**Hand-over after the visit: open ball screw slide for press-fit stations**

An appliance plant's automation team is rebuilding its press-fit stations. Each needs a bare ball screw slide that carries a fixture to the press point and pushes the part home. The team adds its own motor, switches, cables and guards. They expect to take 30 a year.

**Work**
- Stroke 663 mm from stop to stop, lying flat. Their switches keep 10 mm back at each end.
- Payload 100 kg, centred. Thrust 2,300 N either way, acting at the table's top face.
- 250 mm/s from a 3,000 rpm motor, with the drive's torque capped at 2.4 N m. The stops must hold that motor stalled.
- 1,500 km of travel at full thrust.
- Position within 0.1 mm over the stroke, approached from one side under light load at steady temperature.

**Room and handling**
- At most 1,100 mm long with the drive shaft, 250 wide and 130 high.
- Under 30 kg, so that two people can lift it in.
- A flat top at least 180 mm square. They drill it to suit each fixture.

**What it meets**
- The station's bed has rows of M8 holes 45 mm apart. The slide is held from below.
- Switch brackets fit 8 mm slots.
- Their motor bell has a 66 mm centring bore and four M6 screws on 70 x 44 mm. The coupling takes a 12 mm shaft with a 4 mm key.

**Surroundings**
Dry hall, 10 to 40 °C, some dust. Guards keep chips and hands away. Every grease point must take their 16 mm gun coupler without dismantling.

**Our side**
We are a small machining and assembly shop. There will be no dedicated tooling for this job, and one fitter builds each slide on a bench with hand tools and a dial gauge.

The designer's answer:

## Speed and torque fix the lead

250 mm/s at 50 turns a second means a 5 mm lead. At 90 % efficiency, full thrust takes 2,300 x 0.005 / (2π x 0.9) = 2.0 N m. A 10 mm lead would take 4.1 N m, over the 2.4 N m cap. A stalled motor can push with at most 2π x 2.4 / 0.005 = 3.0 kN, so the thrust path is sized for that.

Thrust acts 41 mm above the screw. With guide blocks 90 mm apart along each rail, this adds 2,300 x 41 / 90 / 2 = 520 N a block. The payload adds 245 N. Size 25 blocks carry 26.5 kN, so load doesn't decide their size.

## Fitting the screw between the rails

| Choice | Taken | Alternative, and why it loses |
|---|---|---|
| Guides | Two rails 135 apart, screw midway | One rail with the screw beside it: at least 59 mm offset, so 2,300 x 0.059 = 136 N m of yaw at full thrust |
| Bed | Hollow profile 180 x 45, about 7.7 kg | Solid aluminium: 18 x 4.5 x 91.5 cm x 2.7 g = 20 kg, and the slide passes 30 kg |
| Screw | 25 mm | 20 mm: with a 17.3 mm root it would whirl at 2,600 rpm if the fixed end gave no stiffness in angle, below the 3,000 needed |
| Screw ends | One fixed, one floating | Both fixed: a screw 20 K warmer than the bed pushes with up to 206,000 x 391 x 0.00023 = 19 kN |
| Table | 20 mm plate on two 16.5 mm risers | One 36.5 mm plate: 44 % of the added layer becomes chips |

The rails stand over the profile's outer slots. This leaves 65 mm between the blocks, enough for a standard nut with a 62 mm flange. Without risers, that flange would stand 22 mm into a 20 mm table. With them, an 8 mm recess is enough.

## A screw that runs at 3,000 rpm

The root is 22.3 mm and the bearings are 896 mm apart. Fixed at one end and supported at the other, the screw whirls at 15.4 / (2π x 0.896²) x 0.0223 / 4 x 5,120 = 87 turns a second, or 5,200 rpm. If the fixed end gave no stiffness in angle, it would still be 3,350 rpm.

Diameter times speed is 75,000, so I order a high-speed nut rated for 90,000. Rolled class T5 allows 0.023 mm in 300, or 0.05 over the 643 mm used. Class T7 allows 0.052, or 0.11, which is too much.

The nut is rated 16.9 kN: (16.9 / 2.3)³ = 397 million turns, or 1,980 km.

## Holding thrust at the drive end

Two 7203 B angular contact bearings sit back to back in the drive plate. Each is rated 10 kN: (10 / (0.57 x 2.3))³ gives about 440 million turns, or 2,200 km. The next size, 47 mm outside, would leave 0.8 mm beside the flange screws' threads.

A shoulder takes thrust one way. The cover takes it the other way, through four M5 screws of about 4 kN preload each. The cover stands 0.8 mm off the plate, so that it always bears on the outer rings. Its round ends centre the motor bell.

Two 6 mm dowels pass thrust into the bed's 4 mm skin. Stalled, they press on it with 1,500 / (6 x 3.5) = 71 MPa, well below the alloy's yield.

Thrust also tips the plate, since the screw runs 30 mm above the bed. On its own 25 mm thickness, the plate would load its screws with 2,300 x 30 / 12.5 = 5.5 kN. An angled bearing flange with a 35 mm foot cuts this to about 1.4 kN.

## Letting the idle end find its place

A shielded 6003 is held on the journal by a circlip, and its outer ring slides in the plate. It has 2.5 mm toward the lip and 5.5 mm toward the flange. This plate has no dowels: the fitter runs the carriage close, lets the nut centre the plate, and then tightens it.

## Bringing the nut level with the bearings

Bed, blocks, risers, recess and housing all add height errors. Instead of tightening every tolerance, the fitter measures the remaining gap and fills it with a shim, nominally 0.5 mm. Sideways, the block screws have 0.25 mm of play in the risers. Two dowels carry thrust from the housing into the table.

## What the shop makes

Thirty a year without dedicated tooling means stock sections and general machines.

| Piece | Material | Process | What it asks of the shape |
|---|---|---|---|
| Base profile | 6063-T6 | Sawn extrusion, routed, reamed | Rail seats and dowel holes in one set-up |
| Drive plate, idle plate | 6061-T6 | Milled flat bar | Relieved pocket corners |
| Bearing flange (2) | 6061-T6 | Milled bar | Tenon floats, so that both soles lie flush |
| Bearing cover | 6061-T6 | Milled flat bar | Pilot, recess and seal seat in one set-up |
| Carriage plate | 6061-T6 | Milled plate | Rounded recess corners |
| Riser (2) | 6061-T6 | Milled flat bar | Pair faced at one setting |
| Nut housing | 6061-T6 | Milled bar | Nut face and bore in one set-up |
| Housing shim | 301 spring steel | Laser cut | Flat, one program for every thickness |
| Bearing spacer (2) | C45 | Turned, hardened, ground | Lead-ins for the seal |

The aluminium is anodised, with fits and threads masked. Rails, blocks, screw, bearings, seals, lock nut, slot nuts, strips and caps are bought.

## Switches, cables and grease

The slide has no wiring. The side slots take switches and cable clips.

The blocks' nipples point outward and 10° upward, which keeps the coupler off the rail. The nut's nipple points along the bed, with its centre about 10 mm from both bed and block, so a 16 mm coupler has about 2 mm to spare.

## Order of building

1. Slot nuts, strips and rails go on the bed. Each rail is pressed against its seat's inner wall. The second is checked with a dial gauge from a block on the first.
2. The drive end is built on a surface plate, then screwed to the bed.
3. The screw, with nut and housing, enters from the idle end. Spacer, lock nut and key follow, then the idle end.
4. The shim is made up, the table lowered and its screws tightened. The idle plate is tightened last, before the end caps.

For service, the table lifts off after twenty screws, all reached from above once the fixture is off.

## Check against the brief

- **Stroke:** 863 between plates less a 200 table = 663 mm. Met.
- **Speed:** 3,000 rpm, against whirling at 3,350 to 5,200 rpm, depending on how stiffly the fixed end holds. The usual limit of 80 % of whirling speed asks for 3,750 rpm, so this stiffness must be worked out before release, then tested.
- **Payload and life:** 520 + 245 = 765 N a block, of 26.5 kN, and 1,980 km against 1,500: met by calculation. The nut sets the life.
- **Thrust:** 2.0 of 2.4 N m, before seal and bearing drag. Drag to be tested.
- **Position:** 0.05 mm from the screw's class. At a steady 40 °C the screw is also 643 x 0.0000115 x 20 = 0.15 mm longer than at 20 °C, so 0.1 mm is missed there unless the team's control corrects the lead. To be asked, and to be tested on the built slide.
- **Room:** 973 x 220 x 116 mm, of 1,100 x 250 x 130. Met.
- **Top:** 220 x 200 mm, against 180 square. Met, but drilling must avoid the twenty screw heads, and the six dowels and two riser screws hidden below.
- **Mass:** about 26 kg from catalogue weights. To be weighed.
- **Surroundings:** against dust, the nut and blocks have wipers, and the bearings seals or shields. From 10 to 40 °C, bed and screw grow apart by 896 x 0.0000115 x 30 = 0.3 mm, within the idle end's 2.5 mm. Met.
- **Stalled motor:** the idle plate holds by friction, 4 x 9.4 kN x 0.12 = 4.5 kN against 3.0. Tipping asks 3,000 x 60 / 50 = 3.6 kN of its two foot screws, against 19 kN of preload. To be tested.
- **Bed, switches and coupling:** the slots below lie 45 mm apart, those in the sides are 8.2 mm wide, and the shaft is 12 mm with a 4 mm key. Met. The slot nuts for fixing the slide down aren't included.
- **Motor bell:** bore and screws match. The bed and its caps reach 5 mm past the plate, 30 mm below the shaft, so the bell must be cut away there, through its 66 mm bore. To be confirmed with the team.
- **Greasing:** the nut's nipple has room. The blocks' nipples sit only 8 mm above the rail's top. If they pointed straight outward, a 16 mm coupler would touch the rail, and only a 15 mm one would clear. Turned 10° upward, they lift the coupler's mouth, 5.4 mm along the head, by 5.4 x sin 67.5° x sin 10° = 0.9 mm. The risers' edges stay 8.5 mm from its centre line, against its radius of 8, and the blocks' wipers are 5.5 + 5.4 x cos 67.5° - 8 x sin 67.5° = 0.2 mm away. Not shown: 0.2 mm leaves next to nothing for tolerances, and turning the nipple by hand shifts the other two gaps. Before release, the gaps must be worked out with both, or a nipple with a longer neck chosen.

These weak spots remain, and the first is still open:

- **Full-speed crash.** The stops have no buffers. The screw alone stores about 10 J at 3,000 rpm, and I estimate a blow of 24 to 38 kN, more than the fixed bearings stand. The switches must end the travel, and homing must be slow. The team has to confirm both, or the stops need buffers.
- **Torque cap.** Without it, a servo's peak torque could shift the idle plate.
- **Reversal.** The single nut has about 0.05 mm of play, hence the approach from one side.
- **Upright use.** The load can drive the screw backward, so the motor would need a brake.

design.py (build123d, millimetres) builds the pieces and their assembly, and ends with product, the parts list, where each made piece names the folder of its shop programs. Its other words: bodies: what moves as one, the first standing still; joins: how the copies of a body hold; joints: a tree, each at 0 in the pose drawn; flexible: thin and springy; stops: copies that meet at the end of a range; couples: gears, screws, belts and cables; order: each copy with the way it comes from, and how far; show: about six seconds of the product at work; carries: the load of its use; yearly: how many are made in a year; spec: the ratings, loads, sizes and flows of such a product; tools: tool points with their payload; unit: two parts of one bought reducer or screw. Part 1 of 2:

FILE: design.py
"""Open ball screw slide, 180 wide, with a stroke of 663. It is sold bare: motor, switches and cables are the customer's.

x runs across, y along the travel toward the drive end, z up. Pieces on the screw's axis are drawn about that axis,
with their own y up and their own z toward the idle end.
"""
import math

from build123d import *


EDGE = 0.5  # chamfer on plates and at the mouths of holes
DRILL_POINT = 140
PITCH = {2.5: 0.45, 4: 0.7, 5: 0.8, 6: 1, 8: 1.25}  # ISO 261 coarse threads
CLEARANCE = {5: 5.5, 6: 6.6, 8: 9}  # ISO 273 medium
CAP_HEAD = {5: (8.5, 4), 6: (10, 5), 8: (13, 6)}  # ISO 4762: head diameter, key
DOWEL_D, DOWEL_L, DOWEL_DEPTH = 6, 16, 11  # ISO 2338
DOWEL_TIGHT, DOWEL_SLIDING, DOWEL_DRILL = 5.98, 6.02, 5.8
DOWEL_SOCKET = DOWEL_L - DOWEL_DEPTH + 1  # depth of a blind hole for the free end

# Base: a profile of four cells, with slots for slot 8 nuts
GRID = 45
BASE_W, BASE_H, BASE_L, BASE_R = 4 * GRID, GRID, 915, 3
INNER_SLOT_X, RAIL_X = GRID / 2, 1.5 * GRID
CELL_XS = (-RAIL_X, -INNER_SLOT_X, INNER_SLOT_X, RAIL_X)
SLOT_W, SLOT_LIP = 8.2, 4.5
SLOT_ROOM, SLOT_DEPTH, SLOT_BEVEL = 20, 12.2, 3.5  # the nuts' sprung balls bear on the floor
CORE_D, SKIN, WEB = 10.2, 4, 3
CAP_T, CAP_GAP = 4, 0.4
PEG_D, PEG_L, PEG_WALL = 9.8, 10, 1.5
BARB_D, BARB_L, BARB_DEPTHS = 10.8, 1, (3, 5.5, 8)  # rings on the pegs that fold over in the core holes
STRIP_W, STRIP_T, STRIP_BARB = 13, 0.8, 0.4
TEE_L, TEE_W, TEE_T, TEE_BEVEL, TEE_END = 22, 13.5, 6.4, 2.4, 8  # slot nuts
TEE_NECK, TEE_RIB, TEE_BALL, TEE_BALL_OUT = 7.8, 1.2, 3.5, 1.3

# End plates
PLATE_H, PLATE_T, PLATE_INSET = 60, 25, 1
PLATE_Y = BASE_L / 2 - PLATE_INSET - PLATE_T  # the inner faces
AXIS_Z = BASE_H + PLATE_H / 2
SINK_D, PLATE_SINK = 15, 11  # counterbores for M8
OPENING_D, IDLE_LIP = 30, 4
POCKET_W, POCKET_H = 70, 40  # takes the bearing flange
POCKET_DEPTH = 3
RELIEF_D, RELIEF_OUT = 5, 4  # they clear the pocket's corners
DRIVE_LIP = 4.5  # shoulder of the fixed bearings and seat of the inner seal
DRIVE_SEAT = PLATE_T - POCKET_DEPTH - DRIVE_LIP
MOTOR_PITCH, MOTOR_THREAD = (70, 44), 12  # four M6 for the customer's motor bell

# Bearing flanges
FLANGE_W, TENON_H = POCKET_W - 0.1, POCKET_H - 0.4  # the tenon floats up and down, so that the sole can lie flush with the plate's
FLANGE_T, FOOT_L, FOOT_T = 15, 35, 13
HEEL_GAP = 0.2  # the tenon seats on the pocket's floor, and the heel under it stays clear
FLANGE_PITCH, FLANGE_SINK_D, FLANGE_SINK, FLANGE_THREAD = (50, 22), 11, 7, 16
FOOT_SCREW, FOOT_SINK = (FLANGE_T + FOOT_L) / 2, 8.2
STRIP_L = 2 * (PLATE_Y - FOOT_L) - 1

# Bearings (ISO 15): a 6003 that floats, and two 7203 B back to back, which last as long as the ball nut at full thrust
JOURNAL_D = 17
FLOATING_D, FLOATING_B, FLOATING_INNER_D, FLOATING_OUTER_BORE = 35, 10, 22.8, 29.2
FIXED_D, FIXED_B, FIXED_INNER_D, FIXED_OUTER_BORE = 40, 12, 24.6, 32.4
BALL_D, BALLS, BALL_CIRCLE, CAGE_B, OPEN_SIDE_D = 6.75, 11, (JOURNAL_D + FIXED_D) / 2, 8, 34.6
FLOAT = 2.5  # room for the screw to grow, wherever the idle plate comes to stand
SPACER_D, SPACER_BORE, SPACER_L, SPACER_NOSE, SPACER_MOUTH = 22, 17.02, 8, (0.4, 1.2), 0.3
SEAL_D, SEAL_B = 30.2, 4  # its rubber coat is squeezed in the seat (ISO 6194)
COVER_D, COVER_FLATS, COVER_T, COVER_BORE = 66, 48, 13, 26
COVER_PITCH, COVER_THREAD = (40, 35), 14
COVER_GAP = 0.8  # the cover bears on the outer rings, not on the plate, even with the narrowest matched pair (ISO 492)
COVER_RECESS = 2 * FIXED_B - DRIVE_SEAT - COVER_GAP
COVER_SEAL_SEAT = COVER_RECESS + SEAL_B + 0.5
LOCK_D, LOCK_FLATS, LOCK_L, LOCK_PITCH = 30, 24, 13, 1
PAD_D, PAD_L, SET_SCREW_L = 3.2, 2, 4
CLIP_T, CLIP_GROOVE_D, CLIP_GROOVE_W = 1, 16.2, 1.1  # DIN 471
CLIP_B, CLIP_LUG, CLIP_LUG_W, CLIP_GAP, CLIP_HOLE = 2.3, 3.8, 3.4, 3.3, 1.7
FIXED_Y = PLATE_Y + POCKET_DEPTH + DRIVE_LIP  # inner face of the bearing pair
FLOATING_Y = -(PLATE_Y + PLATE_T - IDLE_LIP - FLOAT - FLOATING_B)  # inner face of the floating bearing
COVER_Y = PLATE_Y + PLATE_T + COVER_GAP
LOCK_Y = FIXED_Y + 2 * FIXED_B + SPACER_L

# Ball screw 25 x 5, right hand
SCREW_D, LEAD, TRACK_D, TRACK_R, SCREW_CHAMFER = 25, 5, 25.6, 1.65, 1.5
SHOULDER_Y = FIXED_Y - SPACER_L
THREAD_L = SHOULDER_Y - FLOATING_Y
IDLE_JOURNAL_L = 14
JOURNAL_FIT_D = JOURNAL_D - 0.01  # g6: the bearings slide on by hand
DRIVE_JOURNAL_L, LOCK_THREAD_L = 55, 17
STUB_D, STUB_L = 12, 25
KEY_B, KEY_L, KEYWAY_W, KEYWAY_DEPTH = 4, 16, 3.97, 2.5  # DIN 6885 A in a P9 keyway
KEY_AT = DRIVE_JOURNAL_L + STUB_L / 2
CENTRE_D, CENTRE_MOUTH, CENTRE_DEPTH = 2, 4.25, 4  # centre holes, DIN 332 A

# Size 25 rails and flanged blocks (ISO 12090-1)
RAIL_L, RAIL_W, RAIL_H, RAIL_WAIST, RAIL_TRACK = 2 * PLATE_Y - 1, 23, 22, 16.6, 3
RAIL_FOOT, RAIL_NECK = 5.5, 13.5
RAIL_PITCH, RAIL_HOLES, RAIL_HOLE_D, PLUG_D, RAIL_SINK, PLUG_T = 60, 14, 7, 11, 9, 2.5
PLUG_RING_D = 11.3  # the ring that holds a plug in its counterbore
SEAT_DEPTH, SEAT_PLAY, SEAT_R = 1.5, 0.5, 5.5  # the rails lie in seats that are milled into the base
SEAT_W, SEAT_L = RAIL_W + SEAT_PLAY, RAIL_L + 2 * SEAT_R
RAIL_Z = BASE_H - SEAT_DEPTH
BLOCK_W, BLOCK_H, BLOCK_L, BLOCK_STEEL_L = 70, 36, 84, 58
BLOCK_BODY_W, BLOCK_FLANGE, BLOCK_GAP, BLOCK_PLAY = 47, 14, 5.5, 0.05
BLOCK_PITCH, BLOCK_SPACING = (57, 45), 90
WIPER_T, WIPER_W, WIPER_TOP = 2.5, 46, 35
WIPER_LIP_W, WIPER_LIP_T = 2, 0.8
RETURN_L = (BLOCK_L - BLOCK_STEEL_L) / 2 - WIPER_T
WIPER_SCREWS = [(-18, 18), (18, 18)]
WIPER_SCREW_D, WIPER_SCREW_L, WIPER_HEAD_D, WIPER_HEAD_T, WIPER_THREAD = 2.5, 16, 4.7, 1.5, 6.5
NIPPLE_Z, NIPPLE_D, NIPPLE_THREAD, NIPPLE_HEAD = 30, 6, 5.5, 6.5  # DIN 71412 head
NIPPLE_LIFT = 10  # degrees upward, so that a grease gun's coupler of 16 clears both the rail and the riser

# Carriage
CARRIAGE_Y = -72
TABLE_W, TABLE_L, TABLE_T = 220, 200, 20
TABLE_SINK, BLOCK_SINK_D = 8.5, 14
RISER_L, RISER_T = 176, 16.5
RISER_SINK_D, RISER_SINK, RISER_THREAD = 11, 7, 12.5  # an M6 from below keeps each riser on the plate's dowels
RISER_HOLE_D = 8.5  # close, so that the blocks' nipples stay inside the carriage's length
NOTCH_W, NOTCH_L, NOTCH_R = 6.5, 8, 5.5  # the risers' inner corners pass the bearing flanges
RISER_Z = RAIL_Z + BLOCK_H
TABLE_Z = RISER_Z + RISER_T
RECESS_W, RECESS_L, RECESS_DEPTH, RECESS_R, RECESS_Y = 64, 110, 8, 8.5, 15  # takes the nut and its housing
RECESS_LEAD_IN = 1  # it sets the housing upright before the dowels enter
HALF_STROKE = PLATE_Y - TABLE_L / 2

# Ball nut (DIN 69051-5, flange form B) and its housing
NUT_D, NUT_L, NUT_FLANGE_D, NUT_FLANGE_T, NUT_FLATS, NUT_CIRCLE = 40, 51, 62, 10, 48, 51
NUT_ANGLES, NUT_THREAD = (0, 45, 135, 180, 225, 315), 12
GREASE_ANGLE, GREASE_THREAD, GREASE_D = -22.5, 8, 3  # the standard's M6 port in the flange's rim
NUT_TURN = -7.5  # it leaves a way of 20 for the grease gun's coupler between base and block
HOUSING_PITCH = (34, 42)
HOUSING_W, HOUSING_L = 63, 75
HOUSING_BELOW = 28  # close over the slot strips, which keep it nearly upright until the table is on
SHIM_T = 0.5  # nominal: made up to the measured gap within 0.02, it brings the nut level with the bearings
SHIM_W, SHIM_L, SHIM_R = HOUSING_W - 2 * EDGE, HOUSING_L - 2 * EDGE, 2
HOUSING_ABOVE = TABLE_Z + RECESS_DEPTH - SHIM_T - AXIS_Z
HOUSING_FACE = 45  # from the carriage's middle to the nut's flange
HOUSING_Y = HOUSING_FACE - HOUSING_L / 2
HOUSING_SEAT, HOUSING_THREAD = NUT_L - NUT_FLANGE_T + 1, 14.5
PASSAGE_D = 28  # where the screw runs through a flange or the housing

LOW = (Align.CENTER, Align.CENTER, Align.MIN)
HIGH = (Align.CENTER, Align.CENTER, Align.MAX)
SIDES = (-1, 1)


def corners(pitch, about=(0, 0)):
    return [(about[0] + i * pitch[0] / 2, about[1] + j * pitch[1] / 2) for i, j in ((-1, -1), (1, -1), (1, 1), (-1, 1))]


def on_circle(diameter, angle):
    return diameter / 2 * math.cos(math.radians(angle)), diameter / 2 * math.sin(math.radians(angle))


FLANGE_HOLES = corners(FLANGE_PITCH)
MOTOR_HOLES = corners(MOTOR_PITCH)
COVER_HOLES = corners(COVER_PITCH)
NUT_HOLES = [on_circle(NUT_CIRCLE, angle + NUT_TURN) for angle in NUT_ANGLES]
GREASE_PORT = Rot(0, 0, GREASE_ANGLE) * Location((NUT_FLANGE_D / 2, 0, -NUT_FLANGE_T / 2), (0, 90, 0))
BASE_DOWELS = [(side * GRID, PLATE_Y + PLATE_T / 2) for side in SIDES]
SEAT_XS = [side * (RAIL_X + SEAT_PLAY / 2) for side in SIDES]  # the seats' inner walls are the shoulders that set the rails parallel, within 0.02
RAIL_YS = [(k - (RAIL_HOLES - 1) / 2) * RAIL_PITCH for k in range(RAIL_HOLES)]
RAIL_SCREWS = [(side * RAIL_X, y) for side in SIDES for y in RAIL_YS]
BLOCKS = corners((2 * RAIL_X, BLOCK_SPACING))
BLOCK_HOLES = [hole for block in BLOCKS for hole in corners(BLOCK_PITCH, block)]
RISER_DOWELS = [(0, side * BLOCK_SPACING / 2) for side in SIDES]
RISER_HOLES = [hole for block in RISER_DOWELS for hole in corners(BLOCK_PITCH, block)]
HOUSING_HOLES = corners(HOUSING_PITCH)
HOUSING_DOWELS = [(side * HOUSING_PITCH[0] / 2, 0) for side in SIDES]  # they pass the thrust into the carriage


# ---------------------------------------------------------------- features that several pieces share

def turned(*outline):
    """The solid that an outline of (radius, z) sweeps about z."""
    with BuildPart() as body:
        with BuildSketch(Plane.XZ):
            with BuildLine():
                Polyline(*outline, close=True)
            make_face()
        revolve(axis=Axis.Z)
    return body.part


def stepped_hole(*steps, lead_in=EDGE, point=False):
    """A hole down from z = 0 in steps of (diameter, depth), with a chamfered mouth."""
    mouth = steps[0][0] / 2
    outline, top = [(0, 0), (mouth + lead_in, 0)] if lead_in else [(0, 0)], lead_in
    for diameter, depth in steps:
        outline += [(diameter / 2, -top), (diameter / 2, -depth)]
        top = depth
    cone = steps[-1][0] / 2 / math.tan(math.radians(DRILL_POINT / 2)) if point else 0
    return turned(*outline, (0, -top - cone))


def tap_drill(size, depth):
    """Diameter and depth of the core hole under a thread."""
    return round(size - PITCH[size], 1), depth + 3 * PITCH[size]


def tapped_hole(size, depth):
    return stepped_hole((size, depth), tap_drill(size, depth), lead_in=0, point=True)


def dowel_hole(diameter=DOWEL_TIGHT, depth=DOWEL_DEPTH):
    return stepped_hole((diameter, depth), (DOWEL_DRILL, depth + 1), point=True)


def plate_outline(width, height):
    with BuildSketch() as outline:
        Rectangle(width, height)
        chamfer(outline.vertices(), EDGE)
    return outline.sketch


def slab(outline, thickness):
    """A plate from z = 0 with all its edges chamfered."""
    with BuildPart() as plate:
        extrude(outline, amount=thickness, dir=(0, 0, 1))
        levels = plate.edges().group_by(Axis.Z)
        chamfer(levels[0] + levels[-1], EDGE)
    return plate.part


def from_above(x, y, z):
    """Place of a hole or screw that enters a piece on the screw's axis from above."""
    return Location((x, y, z), (-90, 0, 0))


def from_below(x, y, z):
    return Location((x, y, z), (90, 0, 0))


def from_behind(x, y, z):
    """Place of a hole or screw that enters along +z."""
    return Location((x, y, z), (180, 0, 0))


# ---------------------------------------------------------------- made pieces

def base_section():
    """The profile about its middle: ten slots, four core holes, three chambers and four corner cells."""
    face, core = BASE_H / 2, BASE_H / 2 - SLOT_DEPTH
    slot = [(SLOT_W / 2, face), (SLOT_W / 2, face - SLOT_LIP), (SLOT_ROOM / 2, face - SLOT_LIP), (SLOT_ROOM / 2, core + SLOT_BEVEL), (SLOT_ROOM / 2 - SLOT_BEVEL, core)]
    slot = [(-x, y) for x, y in slot] + slot[::-1]
    narrow, wide = face - SLOT_ROOM / 2 - WEB, face - CORE_D / 2 - WEB
    chamber = [(wide, core + WEB / 2 - (wide - narrow)), (narrow, core + WEB / 2), (narrow, face - SKIN)]
    chamber += [(-x, y) for x, y in chamber[::-1]]
    chamber += [(-x, -y) for x, y in chamber]
    cell = narrow - WEB
    with BuildSketch() as section:
        Rectangle(BASE_W, BASE_H)
        with Locations(*[Location((x, 0), turn) for x in CELL_XS for turn in (0, 180)], *[Location((side * RAIL_X, 0), -90 * side) for side in SIDES]):
            Polygon(*slot, align=None, mode=Mode.SUBTRACT)
        with GridLocations(GRID, 0, 3, 1):  # chambers
            Polygon(*chamber, align=None, mode=Mode.SUBTRACT)
        with GridLocations(BASE_W - 2 * WEB - cell, BASE_H - 2 * WEB - cell, 2, 2):  # corner cells
            Rectangle(cell, cell, mode=Mode.SUBTRACT)
        fillet(section.vertices().sort_by_distance((0, 0, 0))[:-4], EDGE)
        fillet(section.vertices().sort_by_distance((0, 0, 0))[-4:], BASE_R)
        with GridLocations(GRID, 0, len(CELL_XS), 1):
            Circle(CORE_D / 2, mode=Mode.SUBTRACT)
    return section.sketch


def make_base_profile():
    with BuildPart() as base:
        with BuildSketch(Plane.XZ):
            with Locations((0, BASE_H / 2)):
                add(base_section())
        extrude(amount=BASE_L / 2, both=True)
        with BuildSketch(Plane.XY.offset(BASE_H)):  # rail seats
            with Locations(*[(x, 0) for x in SEAT_XS]):
                RectangleRounded(SEAT_W, SEAT_L, SEAT_R)
        extrude(amount=-SEAT_DEPTH, mode=Mode.SUBTRACT)
        with Locations(*[(x, y, BASE_H) for x, y in BASE_DOWELS]):  # the dowels pass the thrust into the base
            add(stepped_hole((DOWEL_SLIDING, SKIN)), mode=Mode.SUBTRACT)
    return base.part


def flange_pocket():
    with BuildSketch() as pocket:
        Rectangle(POCKET_W, POCKET_H)
        with GridLocations(0, POCKET_H - RELIEF_D, 1, 2):
            SlotOverall(POCKET_W + 2 * RELIEF_OUT, RELIEF_D)
    return pocket.sketch


def end_plate():
    """What both end plates have. The inner face lies on z = 0."""
    with BuildPart() as plate:
        add(slab(plate_outline(BASE_W, PLATE_H), -PLATE_T))
        extrude(flange_pocket(), amount=-POCKET_DEPTH, mode=Mode.SUBTRACT)
        with Locations(*[(x, y, -POCKET_DEPTH) for x, y in FLANGE_HOLES]):
            add(tapped_hole(6, FLANGE_THREAD), mode=Mode.SUBTRACT)
        with Locations(*[from_above(side * RAIL_X, PLATE_H / 2, -PLATE_T / 2) for side in SIDES]):
            add(stepped_hole((SINK_D, PLATE_SINK), (CLEARANCE[8], PLATE_H)), mode=Mode.SUBTRACT)
    return plate.part


def make_idle_plate():
    """It takes no thrust and has no dowels: the screw centres it before it is tightened."""
    with BuildPart() as plate:
        add(end_plate())
        with Locations((0, 0, -POCKET_DEPTH)):  # H7 seat in which the 6003 slides
            add(stepped_hole((FLOATING_D, PLATE_T - POCKET_DEPTH - IDLE_LIP)), mode=Mode.SUBTRACT)
        with Locations(from_behind(0, 0, -PLATE_T)):
            add(stepped_hole((OPENING_D, PLATE_T)), mode=Mode.SUBTRACT)
    return plate.part


def make_drive_plate():
    with BuildPart() as plate:
        add(end_plate())
        with Locations((0, 0, -POCKET_DEPTH)):  # H8 seat of the inner seal
            add(stepped_hole((OPENING_D, PLATE_T)), mode=Mode.SUBTRACT)
        with Locations(from_behind(0, 0, -PLATE_T)):  # H7 seat of the 7203 pair
            add(stepped_hole((FIXED_D, DRIVE_SEAT)), mode=Mode.SUBTRACT)
        with Locations(*[from_behind(x, y, -PLATE_T) for x, y in COVER_HOLES]):
            add(tapped_hole(5, COVER_THREAD), mode=Mode.SUBTRACT)
        with Locations(*[from_behind(x, y, -PLATE_T) for x, y in MOTOR_HOLES]):
            add(tapped_hole(6, MOTOR_THREAD), mode=Mode.SUBTRACT)
        with Locations(*[from_below(x, -PLATE_H / 2, -PLATE_T / 2) for x, _ in BASE_DOWELS]):
            add(dowel_hole(), mode=Mode.SUBTRACT)
    return plate.part


def make_bearing_flange():
    """An angle that closes the bearing seat and braces the end plate on the base. Its tenon lies below z = 0."""
    sole, top = -PLATE_H / 2, TENON_H / 2
    with BuildPart() as flange:
        with BuildSketch(Plane.YZ):
            Polygon((sole, HEEL_GAP), (-top, HEEL_GAP), (-top, -POCKET_DEPTH), (top, -POCKET_DEPTH), (top, FLANGE_T),
                    (sole + FOOT_T, FLANGE_T), (sole + FOOT_T, FOOT_L), (sole, FOOT_L), align=None)
        extrude(amount=FLANGE_W / 2, both=True)
        chamfer(flange.edges().group_by(Axis.Z)[0], EDGE)
        with Locations((0, 0, FLANGE_T)):
            add(stepped_hole((PASSAGE_D, FLANGE_T + POCKET_DEPTH)), mode=Mode.SUBTRACT)
        with Locations(*[(x, y, FLANGE_T) for x, y in FLANGE_HOLES]):
            CounterBoreHole(CLEARANCE[6] / 2, FLANGE_SINK_D / 2, FLANGE_SINK)
        with Locations(*[from_above(side * INNER_SLOT_X, sole + FOOT_T, FOOT_SCREW) for side in SIDES]):
            CounterBoreHole(CLEARANCE[8] / 2, SINK_D / 2, FOOT_SINK)
    return flange.part


def cover_outline():
    with BuildSketch() as outline:
        Circle(COVER_D / 2)
        Rectangle(2 * COVER_D, COVER_FLATS, mode=Mode.INTERSECT)
    return outline.sketch


def make_bearing_cover():
    """Centred on the outer bearing, which it clamps; its round ends are the pilot of the customer's motor bell."""
    with BuildPart() as cover:
        add(slab(cover_outline(), -COVER_T))
        add(stepped_hole((FIXED_D, COVER_RECESS), (COVER_BORE, COVER_T)), mode=Mode.SUBTRACT)
        with Locations((0, 0, -COVER_RECESS)):
            add(stepped_hole((OPENING_D, COVER_SEAL_SEAT - COVER_RECESS)), mode=Mode.SUBTRACT)
        with Locations(*COVER_HOLES):
            Hole(CLEARANCE[5] / 2)
    return cover.part


def make_bearing_spacer():
    """A seal runs on it; both ends have a shallow lead-in for the lip."""
    bore, rim, (drop, run) = SPACER_BORE / 2, SPACER_D / 2, SPACER_NOSE
    with BuildPart() as spacer:
        add(turned((bore, 0), (rim - drop, 0), (rim, run), (rim, SPACER_L - run), (rim - drop, SPACER_L), (bore, SPACER_L)))
        chamfer(spacer.edges().filter_by(GeomType.CIRCLE).group_by(SortBy.RADIUS)[0], SPACER_MOUTH)
    return spacer.part


def make_carriage_plate():
    with BuildPart() as plate:
        add(slab(plate_outline(TABLE_W, TABLE_L), TABLE_T))
        for wider, depth, taper in ((0, RECESS_DEPTH, 0), (RECESS_LEAD_IN, RECESS_LEAD_IN, 45)):  # the recess, then its chamfer
            with BuildSketch():
                with Locations((0, RECESS_Y)):
                    RectangleRounded(RECESS_W + 2 * wider, RECESS_L + 2 * wider, RECESS_R + wider)
            extrude(amount=depth, taper=taper, mode=Mode.SUBTRACT)
        for holes, sink in ((BLOCK_HOLES, BLOCK_SINK_D), (HOUSING_HOLES, SINK_D)):
            with Locations(*[(x, y, TABLE_T) for x, y in holes]):
                add(stepped_hole((sink, TABLE_SINK), (CLEARANCE[8], TABLE_T)), mode=Mode.SUBTRACT)
        with Locations(*[from_behind(x, y, 0) for x, y in BLOCKS]):
            add(dowel_hole(), mode=Mode.SUBTRACT)
        with Locations(*[from_behind(side * RAIL_X, 0, 0) for side in SIDES]):
            add(tapped_hole(6, RISER_THREAD), mode=Mode.SUBTRACT)
        with Locations(*[from_behind(x, y, RECESS_DEPTH) for x, y in HOUSING_DOWELS]):
            add(dowel_hole(DOWEL_SLIDING, DOWEL_SOCKET), mode=Mode.SUBTRACT)
    return plate.part


def riser_outline():
    """As wide as a block; the notched side, at -x, faces the screw."""
    with BuildSketch() as outline:
        add(plate_outline(BLOCK_W, RISER_L))
        with Locations(*[(-BLOCK_W / 2, side * RISER_L / 2) for side in SIDES]):
            RectangleRounded(2 * NOTCH_W, 2 * NOTCH_L, NOTCH_R, mode=Mode.SUBTRACT)
    return outline.sketch


def make_riser():
    with BuildPart() as riser:
        add(slab(riser_outline(), RISER_T))
        with Locations(*RISER_HOLES):
            Hole(RISER_HOLE_D / 2)
        with Locations(*[(x, y, RISER_T) for x, y in RISER_DOWELS]):
            add(stepped_hole((DOWEL_SLIDING, RISER_T)), mode=Mode.SUBTRACT)
        with Locations(from_behind(0, 0, 0)):
            add(stepped_hole((RISER_SINK_D, RISER_SINK), (CLEARANCE[6], RISER_T)), mode=Mode.SUBTRACT)
    return riser.part


def make_nut_housing():
    """The nut's flange seats on z = 0."""
    with BuildPart() as housing:
        with Locations(from_above(0, -HOUSING_BELOW, HOUSING_L / 2)):
            add(slab(plate_outline(HOUSING_W, HOUSING_L), HOUSING_BELOW + HOUSING_ABOVE))
        with Locations(from_behind(0, 0, 0)):  # H7 pilot of the nut's body
            add(stepped_hole((NUT_D, HOUSING_SEAT), (PASSAGE_D, HOUSING_L)), mode=Mode.SUBTRACT)
        with Locations(*[from_behind(x, y, 0) for x, y in NUT_HOLES]):
            add(tapped_hole(6, NUT_THREAD), mode=Mode.SUBTRACT)
        with Locations(*[from_above(x, HOUSING_ABOVE, HOUSING_FACE - y) for x, y in HOUSING_HOLES]):  # two run out into the bore; their screws end short of it
            add(tapped_hole(8, HOUSING_THREAD), mode=Mode.SUBTRACT)
        with Locations(*[from_above(x, HOUSING_ABOVE, HOUSING_FACE - y) for x, y in HOUSING_DOWELS]):
            add(dowel_hole(), mode=Mode.SUBTRACT)
    return housing.part


def make_housing_shim():
    """It lies on the housing, over its two dowels."""
    with BuildPart() as shim:
        with BuildSketch():
            with Locations((0, HOUSING_Y)):
                RectangleRounded(SHIM_W, SHIM_L, SHIM_R)
        extrude(amount=SHIM_T)
        with Locations(*HOUSING_HOLES):
            Hole(CLEARANCE[8] / 2)
        with Locations(*HOUSING_DOWELS):
            Hole(CLEARANCE[DOWEL_D] / 2)
    return shim.part


# ---------------------------------------------------------------- bought: ball screw and bearings

def make_ball_screw():
    """Rolled stock with its ends machined to order. The shoulder of the fixed end lies on z = 0."""
    with BuildPart() as track:  # one turn of the ball track
        with BuildLine():
            Helix(LEAD, LEAD, TRACK_D / 2)
        with BuildSketch(Plane.XZ):
            with Locations((TRACK_D / 2, 0)):
                Circle(TRACK_R)
        sweep(is_frenet=True)
    with BuildPart() as screw:
        Cylinder(SCREW_D / 2, THREAD_L, align=LOW, rotation=(0, 0, 90))
        chamfer(screw.edges().filter_by(GeomType.CIRCLE), SCREW_CHAMFER)
        with Locations((0, 0, THREAD_L)):
            Cylinder(JOURNAL_FIT_D / 2, IDLE_JOURNAL_L, align=LOW)
        chamfer(screw.edges().sort_by(Axis.Z)[-1], EDGE)
        for diameter, length in ((JOURNAL_FIT_D, DRIVE_JOURNAL_L), (STUB_D, DRIVE_JOURNAL_L + STUB_L)):
            Cylinder(diameter / 2, length, align=HIGH)
            chamfer(screw.edges().sort_by(Axis.Z)[0], EDGE)
        with Locations(Pos(0, 0, THREAD_L + IDLE_JOURNAL_L), from_behind(0, 0, -DRIVE_JOURNAL_L - STUB_L)):
            CounterSinkHole(CENTRE_D / 2, CENTRE_MOUTH / 2, CENTRE_DEPTH, 60)
        with BuildSketch(Plane.XY.offset(THREAD_L + FLOATING_B)):  # circlip groove
            Circle(SCREW_D / 2)
            Circle(CLIP_GROOVE_D / 2, mode=Mode.SUBTRACT)
        extrude(amount=CLIP_GROOVE_W, mode=Mode.SUBTRACT)
        with BuildSketch(from_above(0, STUB_D / 2, -KEY_AT)):
            SlotOverall(KEY_L, KEYWAY_W, rotation=90)
        extrude(amount=KEYWAY_DEPTH, both=True, mode=Mode.SUBTRACT)
        with Locations(*[(0, 0, (turn - 0.6) * LEAD) for turn in range(int(THREAD_L / LEAD) + 2)]):
            add(track.part, mode=Mode.SUBTRACT)
    return screw.part


def make_ball_nut():
    """The flange seats on z = 0."""
    body = NUT_L - NUT_FLANGE_T
    with BuildPart() as nut:
        Cylinder(NUT_FLANGE_D / 2, NUT_FLANGE_T, align=HIGH)
        Box(NUT_FLANGE_D, NUT_FLATS, NUT_FLANGE_T, align=HIGH, mode=Mode.INTERSECT)
        Cylinder(NUT_D / 2 - 0.01, body, align=LOW)  # g6
        chamfer(nut.edges().sort_by(Axis.Z)[-1], EDGE)
        Hole(SCREW_D / 2 + 0.05)  # its balls and deflectors are left out
        with Locations(*[on_circle(NUT_CIRCLE, angle) for angle in NUT_ANGLES]):
            Hole(CLEARANCE[6] / 2)
        with Locations((0, 0, -NUT_FLANGE_T), (0, 0, body)):  # the wipers lie sunk in both ends
            Cylinder((SCREW_D + NUT_D) / 4, 2, mode=Mode.SUBTRACT)
        with Locations(GREASE_PORT):
            add(stepped_hole((NIPPLE_D, GREASE_THREAD), (GREASE_D, NUT_FLANGE_D / 2), lead_in=0), mode=Mode.SUBTRACT)
    return nut.part


def ring(bore, outside, width):
    with BuildPart() as body:
        Cylinder(outside / 2, width, align=LOW)
        Hole(bore / 2)
        chamfer(body.edges().filter_by(GeomType.CIRCLE), 0.3)
    return body.part


def race(bore, outside):
    with BuildPart() as body:
        add(ring(bore, outside, FIXED_B))
        with Locations((0, 0, FIXED_B / 2)):
            Torus(BALL_CIRCLE / 2, BALL_D / 2 + 0.03, mode=Mode.SUBTRACT)
    return body.part


def make_fixed_outer_ring():
    """Its back, with the shoulder that takes the thrust, lies on z = 0."""
    with BuildPart() as outer:
        add(race(FIXED_OUTER_BORE, FIXED_D))
        with Locations((0, 0, FIXED_B)):
            Hole(OPEN_SIDE_D / 2, FIXED_B / 2)
    return outer.part


def make_fixed_inner_ring():
    return race(JOURNAL_D, FIXED_INNER_D)


def make_fixed_ball_cage():
    with BuildPart() as cage:
        with Locations((0, 0, (FIXED_B - CAGE_B) / 2)):
            add(ring(BALL_CIRCLE - 1, BALL_CIRCLE + 1, CAGE_B))
        with Locations((0, 0, FIXED_B / 2)):
            with PolarLocations(BALL_CIRCLE / 2, BALLS, 180 / BALLS):
                Sphere(BALL_D / 2, rotation=(0, 90, 0))
    return cage.part


def make_floating_inner_ring():
    return ring(JOURNAL_D, FLOATING_INNER_D, FLOATING_B)


def make_floating_outer_ring():
    with BuildPart() as outer:
        add(ring(FLOATING_INNER_D + 0.1, FLOATING_D, FLOATING_B))
        with Locations((0, 0, 0), (0, 0, FLOATING_B)):  # the shields lie below the rings' faces
            Cylinder(FLOATING_OUTER_BORE / 2, 1, mode=Mode.SUBTRACT)
    return outer.part


def make_lip_seal():
    """Its back lies on z = 0; the open side faces the bearings."""
    shaft, seat = SPACER_D / 2, SEAL_D / 2  # the lip is drawn stretched over the spacer
    return turned((shaft + 1, 0), (seat - 0.3, 0), (seat, 0.3), (seat, SEAL_B), (seat - 1, SEAL_B), (seat - 1, 1), (shaft + 1.7, 1), (shaft + 0.8, SEAL_B - 1.2), (shaft, SEAL_B / 2))


def make_lock_nut():
    """It bears on z = 0. The set screw stands in one corner."""
    with BuildPart() as nut:
        add(ring(JOURNAL_D, LOCK_D, LOCK_L))
        Box(LOCK_FLATS, LOCK_FLATS, LOCK_L, align=LOW, rotation=(0, 0, 45), mode=Mode.INTERSECT)
        with Locations(from_above(0, LOCK_D / 2, LOCK_L / 2)):
            add(stepped_hole((4, SET_SCREW_L + 1.5), (PAD_D + 0.1, LOCK_D / 2), lead_in=0), mode=Mode.SUBTRACT)
    return nut.part


def make_lock_pad():
    with BuildPart() as pad:
        Cylinder(PAD_D / 2, PAD_L, align=LOW)
    return pad.part


def make_lock_screw():
    with BuildPart() as screw:
        Cylinder(2, SET_SCREW_L, align=HIGH)
        chamfer(screw.edges().sort_by(Axis.Z)[0], EDGE)
        with BuildSketch():
            RegularPolygon(1, 6, major_radius=False)
        extrude(amount=-1.5, mode=Mode.SUBTRACT)
    return screw.part


def make_circlip():
    inner, across = CLIP_GROOVE_D / 2, (CLIP_GAP + CLIP_LUG_W) / 2
    with BuildPart() as clip:
        with BuildSketch():
            with Locations((0, 0.2 * CLIP_B)):  # the ring thins toward its lugs
                Circle(inner + 0.8 * CLIP_B)
            Rectangle(CLIP_GAP + 2 * CLIP_LUG_W, inner + 2 * CLIP_LUG, align=(Align.CENTER, Align.MAX))
            Circle(inner + CLIP_LUG, mode=Mode.INTERSECT)
            Circle(inner, mode=Mode.SUBTRACT)
            Rectangle(CLIP_GAP, inner + 2 * CLIP_LUG, align=(Align.CENTER, Align.MAX), mode=Mode.SUBTRACT)
            with Locations(*[(side * across, -math.sqrt((inner + CLIP_LUG - CLIP_HOLE) ** 2 - across**2)) for side in SIDES]):
                Circle(CLIP_HOLE / 2, mode=Mode.SUBTRACT)
        extrude(amount=CLIP_T)
    return clip.part


def make_drive_key():
    with BuildPart() as key:
        with BuildSketch():
            SlotOverall(KEY_L, KEY_B)
        extrude(amount=KEY_B)
        chamfer(key.edges().filter_by(Plane.XY), 0.2)
    return key.part


# ---------------------------------------------------------------- bought: guides

def rail_section(play=0.0):
    """The rail across its length, with two ball tracks a side, grown by the play."""
    side, waist, top = RAIL_W / 2 + play, RAIL_WAIST / 2 + play, RAIL_H + play
    step = side - waist
    with BuildSketch() as section:
        with BuildLine():
            foot = Polyline((0, 0), (side - EDGE, 0), (side, EDGE), (side, RAIL_FOOT + play), (waist, RAIL_FOOT + step + play), (waist, RAIL_NECK - play))
            lower = RadiusArc(foot @ 1, (side, RAIL_NECK + step - play), 1.5 * RAIL_TRACK)
            land = Line(lower @ 1, (side, top - RAIL_TRACK))
            upper = RadiusArc(land @ 1, (side - RAIL_TRACK, top), 1.5 * RAIL_TRACK)
            Line(upper @ 1, (0, top))
            mirror(about=Plane.YZ)
        make_face()
    return section.sketch


def make_rail():
    with BuildPart() as rail:
        with BuildSketch(Plane.XZ):
            add(rail_section())
        extrude(amount=RAIL_L / 2, both=True)
        with Locations(*[(0, y, RAIL_H) for y in RAIL_YS]):
            CounterBoreHole(RAIL_HOLE_D / 2, PLUG_D / 2, RAIL_SINK)
    return rail.part


def make_rail_plug():
    with BuildPart() as plug:
        Cylinder(PLUG_D / 2, PLUG_T, align=HIGH)
        chamfer(plug.edges().sort_by(Axis.Z)[0], 0.3)
        with Locations((0, 0, -PLUG_T / 2)):
            Cone(PLUG_D / 2, PLUG_RING_D / 2, PLUG_T / 5)
    return plug.part


def make_guide_block():
    """The steel body, over a rail that stands on z = 0."""
    with BuildPart() as block:
        with BuildSketch(Plane.XZ) as section:
            with Locations((0, BLOCK_H)):
                Rectangle(BLOCK_BODY_W, BLOCK_H - BLOCK_GAP, align=(Align.CENTER, Align.MAX))
                Rectangle(BLOCK_W, BLOCK_FLANGE, align=(Align.CENTER, Align.MAX))
            chamfer(section.vertices(), EDGE)
            add(rail_section(BLOCK_PLAY), mode=Mode.SUBTRACT)  # the four rows of balls are drawn as ridges
        extrude(amount=BLOCK_STEEL_L / 2, both=True)
        with Locations(*corners(BLOCK_PITCH)):  # tapped M8
            Hole(4)
        with Locations(*[Rot(0, 0, turn) * Plane.XZ.offset(BLOCK_STEEL_L / 2).location for turn in (0, 180)]):
            with Locations(*WIPER_SCREWS):
                Hole(WIPER_SCREW_D / 2, WIPER_THREAD)
    return block.part


def block_end(thickness):
    """A slice with the outline of a block's end, drawn flat, with holes for its two screws and the nipple."""
    with BuildPart() as end:
        with BuildSketch() as outline:
            with Locations((0, WIPER_TOP)):
                Rectangle(WIPER_W, WIPER_TOP - BLOCK_GAP, align=(Align.CENTER, Align.MAX))
            chamfer(outline.vertices(), 1)
            add(rail_section(BLOCK_PLAY), mode=Mode.SUBTRACT)
            with Locations(*WIPER_SCREWS):
                Circle(WIPER_SCREW_D / 2 + 0.1, mode=Mode.SUBTRACT)
            with Locations((0, NIPPLE_Z)):
                Circle(NIPPLE_D / 2, mode=Mode.SUBTRACT)
        extrude(amount=thickness)
    return end.part


def make_return_cap():
    return block_end(RETURN_L)


def make_block_wiper():
    with BuildPart() as wiper:
        add(block_end(WIPER_T))
        with Locations(*[(x, y, WIPER_T) for x, y in WIPER_SCREWS]):
            Hole(WIPER_HEAD_D / 2 + 0.1, WIPER_HEAD_T)
        with BuildSketch(Plane.XY.offset(WIPER_T)):  # the lip stands out round the rail
            add(rail_section(WIPER_LIP_W))
            add(rail_section(BLOCK_PLAY), mode=Mode.SUBTRACT)
            Rectangle(WIPER_W, 2 * BLOCK_GAP, mode=Mode.SUBTRACT)
        extrude(amount=WIPER_LIP_T)
    return wiper.part


def make_wiper_screw():
    return socket_screw(WIPER_SCREW_D, WIPER_SCREW_L, WIPER_HEAD_D, WIPER_HEAD_T, 1.5)


def nipple(flats, height, elbow, neck, lean):
    """A cone nipple whose hexagon stands on z = 0. Its head leaves the axis at the elbow, and leans toward +x."""
    bead = NIPPLE_HEAD / 2
    with BuildPart() as body:
        Cylinder(NIPPLE_D / 2, NIPPLE_THREAD, align=HIGH)
        chamfer(body.edges().sort_by(Axis.Z)[0], EDGE)
        with BuildSketch():
            RegularPolygon(flats / 2, 6, major_radius=False, rotation=30)
        extrude(amount=height)
        chamfer(body.edges().group_by(Axis.Z)[-1], height / 10)
        with Locations(Location((0, 0, elbow), (0, lean, 0))):
            add(turned((0, -0.5), (2.9, -0.5), (2.9, neck), (2.4, neck + 1.4), (2.4, neck + 2.8), (bead, neck + 3.8), (bead, neck + 4.9), (1.6, neck + 7.5), (1, neck + 7.5), (1, neck + 7), (0, neck + 7.4)))
        with Locations((0, 0, -NIPPLE_THREAD)):
            Cylinder(1.25, NIPPLE_THREAD + elbow, align=LOW, mode=Mode.SUBTRACT)
    return body.part


def make_block_nipple():
    return nipple(flats=8, height=9.5, elbow=5.5, neck=4, lean=67.5)


def make_nut_nipple():
    return nipple(flats=9, height=12.5, elbow=8, neck=4.5, lean=90)


# ---------------------------------------------------------------- bought: profile fittings and fasteners

def make_profile_cap():
    """It closes two cells. The back lies on z = 0."""
    barb = turned((0, 0), (BARB_D / 2, 0), (PEG_D / 2, -BARB_L), (0, -BARB_L))
    with BuildPart() as cap:
        with BuildSketch():
            RectangleRounded(2 * GRID - CAP_GAP, BASE_H - CAP_GAP, BASE_R)
        extrude(amount=CAP_T)
        fillet(cap.edges().group_by(Axis.Z)[-1], 1)
        with GridLocations(GRID, 0, 2, 1):
            Cylinder(PEG_D / 2, PEG_L, align=HIGH)
            chamfer(cap.edges().group_by(Axis.Z)[0], EDGE)
            with Locations(*[(0, 0, -depth) for depth in BARB_DEPTHS]):
                add(barb)
            Cylinder(PEG_D / 2 - PEG_WALL, PEG_L, align=HIGH, mode=Mode.SUBTRACT)
    return cap.part


def make_slot_strip():
    """It lies on z = 0, and its two legs catch under the slot's lips."""
    leg = SLOT_W / 2
    half = [(leg - STRIP_T, 0), (leg - STRIP_T, -SLOT_LIP - 1.5), (leg - STRIP_BARB, -SLOT_LIP - 1.5), (leg + STRIP_BARB, -SLOT_LIP), (leg, -SLOT_LIP), (leg, 0),
            (STRIP_W / 2, 0), (STRIP_W / 2, STRIP_T / 2), (STRIP_W / 2 - 1, STRIP_T)]
    with BuildPart() as strip:
        with BuildSketch(Plane.XZ):
            Polygon(*half, *[(-x, z) for x, z in half[::-1]], align=None)
        extrude(amount=STRIP_L / 2, both=True)
    return strip.part


def slot_nut(size):
    """Slot 8 nut with a sprung ball. Its shoulders lie on z = 0, its longer end toward +x."""
    half = [(TEE_W / 2 - TEE_BEVEL, -TEE_T), (TEE_W / 2, TEE_BEVEL - TEE_T), (TEE_W / 2, 0), (TEE_NECK / 2, 0), (TEE_NECK / 2, TEE_RIB)]
    with BuildPart() as nut:
        with BuildSketch(Plane.YZ.offset(-TEE_END)):
            Polygon(*half, *[(-x, z) for x, z in half[::-1]], align=None)
        extrude(amount=TEE_L)
        with Locations((TEE_L - TEE_END - TEE_BALL / 2 - 0.6, 0, TEE_BALL / 2 - TEE_T - TEE_BALL_OUT)):
            Sphere(TEE_BALL / 2)
        Hole(size / 2)
    return nut.part


def make_rail_slot_nut():
    return slot_nut(6)


def make_end_slot_nut():
    return slot_nut(8)


def socket_screw(size, length, head_d, head_t, key):
    with BuildPart() as screw:
        Cylinder(size / 2, length, align=HIGH)
        Cylinder(head_d / 2, head_t, align=LOW)
        rims = screw.edges().filter_by(GeomType.CIRCLE).sort_by(Axis.Z)
        chamfer([rims[0], rims[-1]], size / 10)
        with BuildSketch(Plane.XY.offset(head_t)):
            RegularPolygon(key / 2, 6, major_radius=False)
        extrude(amount=-0.55 * head_t, mode=Mode.SUBTRACT)
    return screw.part


def make_cap_screw(size, length):
    head_d, key = CAP_HEAD[size]
    return socket_screw(size, length, head_d, size, key)


def make_dowel():
    with BuildPart() as dowel:
        Cylinder(DOWEL_D / 2, DOWEL_L, align=LOW)
        chamfer(dowel.edges().filter_by(GeomType.CIRCLE), 0.6)
    return dowel.part


# ISO 4762 screws: thread, length, finish. All are set with medium thread locker: M5 to 4 N m, M6 to 8, M8 to 15.
CAP_SCREWS = {
    "Rail screw": (6, 22, "blackened steel"),
    "Plate screw": (8, 60, "blackened steel"),
    "Flange screw": (6, 25, "blackened steel"),
    "Foot screw": (8, 16, "blackened steel"),
    "Cover screw": (5, 25, "blackened steel"),
    "Nut screw": (6, 20, "blackened steel"),
    "Riser screw": (6, 20, "blackened steel"),
    "Block screw": (8, 40, "zinc steel"),
    "Housing screw": (8, 16, "zinc steel"),
}

if __name__ == "__main__":
    def on_axis(y):
        """On the screw's axis, with z toward the idle end."""
        return Location((0, y, AXIS_Z), (90, 0, 0))

    reverse, lengthwise = Rot(0, 180, 0), Rot(0, 0, -90)
    ends = [Rot(0, 0, 0), Rot(0, 0, 180)]  # the drive end, then the idle end
    plates = [end * on_axis(PLATE_Y) for end in ends]
    end_nuts = [Pos(side * RAIL_X, PLATE_Y + PLATE_T / 2) for side in SIDES] + [Location((side * INNER_SLOT_X, PLATE_Y - FOOT_SCREW), 180) for side in SIDES]
    carriage = Pos(0, CARRIAGE_Y, 0)
    nut_seat = on_axis(CARRIAGE_Y + HOUSING_FACE)
    nut_place = nut_seat * Rot(0, 0, NUT_TURN)
    pair = [on_axis(FIXED_Y + FIXED_B), on_axis(FIXED_Y + FIXED_B) * reverse]
    blocks = [carriage * Pos(x, y, RAIL_Z) * Rot(0, 0, 180 * (y > 0)) for x, y in BLOCKS]  # each with its -y outward
    block_face = Plane.XZ.offset(BLOCK_STEEL_L / 2).location
    block_ends = [block * end * block_face for block in blocks for end in ends]
    head_z = TABLE_Z + TABLE_T - TABLE_SINK

    screws = {name: make_cap_screw(size, length) for name, (size, length, _) in CAP_SCREWS.items()}
    flange, spacer, riser, dowel = make_bearing_flange(), make_bearing_spacer(), make_riser(), make_dowel()
    rail, plug, rail_nut, end_nut = make_rail(), make_rail_plug(), make_rail_slot_nut(), make_end_slot_nut()
    cap, strip, seal = make_profile_cap(), make_slot_strip(), make_lip_seal()
    outer_ring, inner_ring, ball_cage = make_fixed_outer_ring(), make_fixed_inner_ring(), make_fixed_ball_cage()
    guide_block, return_cap, wiper, wiper_screw, block_nipple = make_guide_block(), make_return_cap(), make_block_wiper(), make_wiper_screw(), make_block_nipple()

    assembly = Compound(children=[
        Pos(0, 0, 0) * make_base_profile(),  # Base profile-1
        *[end * Pos(side * GRID, -BASE_L / 2, BASE_H / 2) * Rot(90, 0, 0) * cap for end in ends for side in SIDES],  # Profile cap
        *[Pos(side * INNER_SLOT_X, 0, BASE_H) * strip for side in SIDES],  # Slot strip
        *[Pos(side * RAIL_X, 0, RAIL_Z) * rail for side in SIDES],  # Rail
        *[Pos(x, y, BASE_H - SLOT_LIP) * lengthwise * rail_nut for x, y in RAIL_SCREWS],  # Rail slot nut
        *[Pos(x, y, RAIL_Z + RAIL_H - RAIL_SINK) * screws["Rail screw"] for x, y in RAIL_SCREWS],  # Rail screw
        *[Pos(x, y, RAIL_Z + RAIL_H) * plug for x, y in RAIL_SCREWS],  # Rail plug
        plates[0] * make_drive_plate(),  # Drive plate-1
        plates[1] * make_idle_plate(),  # Idle plate-1
        *[Pos(x, y, BASE_H + DOWEL_DEPTH - DOWEL_L) * dowel for x, y in BASE_DOWELS],  # Dowel
        *[plate * from_above(side * RAIL_X, PLATE_H / 2 - PLATE_SINK, -PLATE_T / 2) * screws["Plate screw"] for plate in plates for side in SIDES],  # Plate screw
        *[plate * flange for plate in plates],  # Bearing flange
        *[plate * Pos(x, y, FLANGE_T - FLANGE_SINK) * screws["Flange screw"] for plate in plates for x, y in FLANGE_HOLES],  # Flange screw
        *[end * Pos(side * INNER_SLOT_X, PLATE_Y - FOOT_SCREW, BASE_H + FOOT_T - FOOT_SINK) * screws["Foot screw"] for end in ends for side in SIDES],  # Foot screw
        *[end * place * Pos(0, 0, BASE_H - SLOT_LIP) * lengthwise * end_nut for end in ends for place in end_nuts],  # End slot nut
        *[place * outer_ring for place in pair],  # Fixed outer ring
        *[place * inner_ring for place in pair],  # Fixed inner ring
        *[place * ball_cage for place in pair],  # Fixed ball cage
        on_axis(COVER_Y) * make_bearing_cover(),  # Bearing cover-1
        *[on_axis(COVER_Y) * from_behind(x, y, -COVER_T) * screws["Cover screw"] for x, y in COVER_HOLES],  # Cover screw
        on_axis(PLATE_Y + POCKET_DEPTH) * reverse * seal,  # Lip seal-1
        on_axis(COVER_Y + COVER_SEAL_SEAT) * seal,  # Lip seal-2
        on_axis(SHOULDER_Y) * make_ball_screw(),  # Ball screw-1
        *[on_axis(y) * spacer for y in (FIXED_Y, LOCK_Y)],  # Bearing spacer
        on_axis(LOCK_Y) * reverse * make_lock_nut(),  # Lock nut-1
        Pos(0, LOCK_Y + LOCK_L / 2, AXIS_Z + JOURNAL_D / 2) * make_lock_pad(),  # Lock pad-1
        Pos(0, LOCK_Y + LOCK_L / 2, AXIS_Z + JOURNAL_D / 2 + PAD_L + SET_SCREW_L) * make_lock_screw(),  # Lock screw-1
        Pos(0, SHOULDER_Y + KEY_AT, AXIS_Z + STUB_D / 2 - KEYWAY_DEPTH) * lengthwise * make_drive_key(),  # Drive key-1
        on_axis(FLOATING_Y) * make_floating_outer_ring(),  # Floating outer ring-1
        on_axis(FLOATING_Y) * make_floating_inner_ring(),  # Floating inner ring-1
        on_axis(FLOATING_Y - FLOATING_B) * Rot(0, 0, 180) * make_circlip(),  # Circlip-1
        nut_place * make_ball_nut(),  # Ball nut-1
        nut_seat * make_nut_housing(),  # Nut housing-1
        *[nut_seat * from_behind(x, y, -NUT_FLANGE_T) * screws["Nut screw"] for x, y in NUT_HOLES],  # Nut screw
        nut_place * GREASE_PORT * make_nut_nipple(),  # Nut nipple-1
        carriage * Pos(0, 0, AXIS_Z + HOUSING_ABOVE) * make_housing_shim(),  # Housing shim-1
        *[block * guide_block for block in blocks],  # Guide block
        *[place * return_cap for place in block_ends],  # Return cap
        *[place * Pos(0, 0, RETURN_L) * wiper for place in block_ends],  # Block wiper
        *[place * Pos(x, y, RETURN_L + WIPER_T - WIPER_HEAD_T) * wiper_screw for place in block_ends for x, y in WIPER_SCREWS],  # Wiper screw
        *[block * block_face * Pos(0, NIPPLE_Z, RETURN_L + WIPER_T) * Rot(0, 0, 180 - NIPPLE_LIFT if x * y > 0 else NIPPLE_LIFT) * block_nipple for block, (x, y) in zip(blocks, BLOCKS)],  # Block nipple
        *[carriage * end * Pos(RAIL_X, 0, RISER_Z) * riser for end in ends],  # Riser
        *[carriage * end * from_behind(RAIL_X, 0, RISER_Z + RISER_SINK) * screws["Riser screw"] for end in ends],  # Riser screw
        carriage * Pos(0, 0, TABLE_Z) * make_carriage_plate(),  # Carriage plate-1
        *[carriage * Pos(x, y, TABLE_Z + DOWEL_DEPTH - DOWEL_L) * dowel for x, y in BLOCKS],  # Dowel
        *[carriage * Pos(x, y, AXIS_Z + HOUSING_ABOVE - DOWEL_DEPTH) * dowel for x, y in HOUSING_DOWELS],  # Dowel
        *[carriage * Pos(x, y, head_z) * screws["Block screw"] for x, y in BLOCK_HOLES],  # Block screw
        *[carriage * Pos(x, y, head_z) * screws["Housing screw"] for x, y in HOUSING_HOLES],  # Housing screw
    ])


def copies(name, last, first=1):
    return [f"{name}-{k}" for k in range(first, last + 1)]


def block_parts(k):
    """What guide block k comes with."""
    return [f"Guide block-{k}", *copies("Return cap", 2 * k, 2 * k - 1), *copies("Block wiper", 2 * k, 2 * k - 1), *copies("Wiper screw", 4 * k, 4 * k - 3)]


def thread(male, size, pitch, start, end):
    return {"male": male, "d": size, "pitch": pitch, "from": start, "to": end}


def anodised(folder, alloy="6061-T6"):
    return {"folder": folder, "material": f"aluminium {alloy}", "finish": "anodised aluminium"}


def put(names, way, travel):
    return {"put": [names] if isinstance(names, str) else names, "from": way, "travel": travel}


ABOVE, BELOW, DRIVE_END, IDLE_END = [0, 0, 1], [0, 0, -1], [0, 1, 0], [0, -1, 0]
PORT_SIDE = [math.cos(math.radians(GREASE_ANGLE + NUT_TURN)), 0, math.sin(math.radians(GREASE_ANGLE + NUT_TURN))]
TRAVEL = [-HALF_STROKE - CARRIAGE_Y, HALF_STROKE - CARRIAGE_Y]
FEED = LEAD / 360  # mm a degree; turned clockwise as the motor sees it, the screw draws the carriage toward the motor
OVERRUN = 2 * LEAD  # kept free at each end in use, at up to 250 mm/s (3000 rpm)
PAYLOAD, THRUST = 100, 2300  # kg, N; the thrust takes 2 N m at the stub
SCREW_SET = f"ball screw and nut 25 x 5, thread {THREAD_L:g} long, journals 17, 16.9 kN, rolled to ISO 3408 class T5, high-speed nut for d x n 90000"
BLOCK_UNIT = "profile rail carriage 25, flanged (HGW25CC), 26.5 kN"
FIXED_BEARING = "angular contact ball bearing 7203 B, 17 x 40 x 12, 40 degrees, matched back to back, 10 kN"
LOCK_NUT = "bearing lock nut M17x1, 24 across flats, with copper pad"

product = {
    "name": "Open ball screw slide 180, stroke 663",
    "yearly": 30,
    "pieces": {
        "Base profile": anodised("base_profile", "6063-T6"),
        "Idle plate": anodised("idle_plate"),
        "Drive plate": anodised("drive_plate"),
        "Bearing flange": anodised("bearing_flange"),
        "Bearing cover": anodised("bearing_cover"),
        "Carriage plate": anodised("carriage_plate"),
        "Riser": anodised("riser"),
        "Nut housing": anodised("nut_housing"),
        "Housing shim": {"folder": "housing_shim", "material": "stainless spring steel 301", "finish": "stainless steel"},
        "Bearing spacer": {"folder": "bearing_spacer", "material": "steel C45", "finish": "ground steel"},
        "Ball screw": {"bought": SCREW_SET, "material": "bearing steel", "finish": "grey steel", "grams": 3160, "threads": [
            thread(True, SCREW_D, LEAD, [0, 0, 0], [0, 0, THREAD_L]),
            thread(True, JOURNAL_D, LOCK_PITCH, [0, 0, -DRIVE_JOURNAL_L], [0, 0, LOCK_THREAD_L - DRIVE_JOURNAL_L])]},
        "Ball nut": {"bought": SCREW_SET, "material": "bearing steel", "finish": "grey steel", "grams": 368, "threads": [
            thread(False, SCREW_D, LEAD, [0, 0, -NUT_FLANGE_T], [0, 0, NUT_L - NUT_FLANGE_T]),
            thread(False, NIPPLE_D, PITCH[6], *[[*on_circle(NUT_FLANGE_D - 2 * depth, GREASE_ANGLE), -NUT_FLANGE_T / 2] for depth in (0, GREASE_THREAD)])]},
        "Fixed outer ring": {"bought": FIXED_BEARING, "material": "bearing steel", "finish": "ground steel", "grams": 32},
        "Fixed inner ring": {"bought": FIXED_BEARING, "material": "bearing steel", "finish": "ground steel", "grams": 20},
        "Fixed ball cage": {"bought": FIXED_BEARING, "material": "bearing steel", "finish": "bright steel", "grams": 15},
        "Floating outer ring": {"bought": "BEARING 6003"},
        "Floating inner ring": {"bought": "BEARING 6003"},
        "Lip seal": {"bought": "rotary shaft seal 22 x 30 x 4, NBR", "material": "rubber NBR", "finish": "black rubber", "grams": 2},
        "Lock nut": {"bought": LOCK_NUT, "material": "steel C45", "finish": "blackened steel", "grams": 33, "threads": [
            thread(False, JOURNAL_D, LOCK_PITCH, [0, 0, 0], [0, 0, LOCK_L]),
            thread(False, 4, PITCH[4], [0, LOCK_D / 2, LOCK_L / 2], [0, JOURNAL_D / 2 + 0.5, LOCK_L / 2])]},
        "Lock pad": {"bought": LOCK_NUT, "material": "copper", "finish": "copper", "grams": 0.15},
        "Lock screw": {"bought": f"ISO4026 M4x{SET_SCREW_L}", "finish": "blackened steel"},
        "Circlip": {"bought": "shaft circlip DIN 471 17 x 1, groove 16.2 x 1.1", "material": "spring steel", "finish": "bright steel", "grams": 0.83, "flexible": True},
        "Drive key": {"bought": "parallel key DIN6885 A 4 x 4 x 16, steel C45", "material": "steel C45", "finish": "bright steel", "grams": 1.9},
        "Rail": {"bought": f"profile rail 25 (HGR25R), {RAIL_L:g} long", "material": "bearing steel", "finish": "ground steel", "grams": 2770},
        "Rail plug": {"bought": "rail hole plug C6, 11 x 2.5", "material": "acetal (POM)", "finish": "#0f8f55 plastic", "grams": 0.3},
        "Guide block": {"bought": BLOCK_UNIT, "material": "bearing steel", "finish": "ground steel", "grams": 555, "threads": [
            thread(False, 8, PITCH[8], [x, y, BLOCK_H], [x, y, BLOCK_H - BLOCK_FLANGE]) for x, y in corners(BLOCK_PITCH)] + [
            thread(False, WIPER_SCREW_D, PITCH[WIPER_SCREW_D], [x, side * BLOCK_STEEL_L / 2, z], [x, side * (BLOCK_STEEL_L / 2 - WIPER_THREAD), z]) for side in SIDES for x, z in WIPER_SCREWS]},
        "Return cap": {"bought": BLOCK_UNIT, "material": "acetal (POM)", "finish": "#16694f plastic", "grams": 13, "threads": [
            thread(False, NIPPLE_D, 0.75, [0, NIPPLE_Z, RETURN_L], [0, NIPPLE_Z, 0])]},
        "Block wiper": {"bought": BLOCK_UNIT, "material": "rubber NBR", "finish": "#c01c18 plastic", "grams": 3},
        "Wiper screw": {"bought": BLOCK_UNIT, "material": "steel", "finish": "blackened steel", "grams": 0.8, "threads": [
            thread(True, WIPER_SCREW_D, PITCH[WIPER_SCREW_D], [0, 0, 0], [0, 0, -WIPER_SCREW_L])]},
        "Block nipple": {"bought": "grease nipple M6x0.75, 67.5 degrees", "material": "zinc steel", "finish": "nickel", "grams": 6, "threads": [
            thread(True, NIPPLE_D, 0.75, [0, 0, -NIPPLE_THREAD], [0, 0, 0])]},
        "Nut nipple": {"bought": "grease nipple M6, DIN 71412 C, 90 degrees", "material": "zinc steel", "finish": "zinc steel", "grams": 8.3, "threads": [
            thread(True, NIPPLE_D, PITCH[6], [0, 0, -NIPPLE_THREAD], [0, 0, 0])]},
        "Profile cap": {"bought": "profile end cap 45 x 90", "material": "PA6", "finish": "black plastic", "grams": 19},
        "Slot strip": {"bought": f"slot 8 cover strip, clip-in, {STRIP_L:g} long", "material": "PP", "finish": "#565d63 plastic", "grams": 14, "flexible": True},
        **{name: {"bought": f"T-slot nut for profile, slot 8, M{size}, drop-in with ball, steel", "material": "mild steel", "finish": "zinc steel", "grams": grams,
                  "threads": [thread(False, size, PITCH[size], [0, 0, TEE_RIB], [0, 0, -TEE_T])]} for name, size, grams in (("Rail slot nut", 6, 13.8), ("End slot nut", 8, 12.6))},
        **{name: {"bought": f"ISO4762 M{size}x{length}", "finish": finish} for name, (size, length, finish) in CAP_SCREWS.items()},
        "Dowel": {"bought": f"ISO2338 {DOWEL_D}x{DOWEL_L}"},
    },
    "bodies": {
        "frame": ["Base profile-1"],
        "spindle": ["Ball screw-1", *copies("Fixed inner ring", 2), *copies("Bearing spacer", 2), "Lock nut-1", "Lock pad-1", "Lock screw-1",
                    "Drive key-1", "Floating inner ring-1", "Circlip-1"],
        **{f"cage {k}": [f"Fixed ball cage-{k}"] for k in (1, 2)},
        "carriage": ["Carriage plate-1", *copies("Riser", 2), *copies("Riser screw", 2), *copies("Dowel", 8, 3), *copies("Block screw", 16), *copies("Housing screw", 4),
                     "Nut housing-1", "Housing shim-1", "Ball nut-1", *copies("Nut screw", 6), "Nut nipple-1",
                     *[part for k in range(1, 5) for part in block_parts(k)], *copies("Block nipple", 4)],
    },
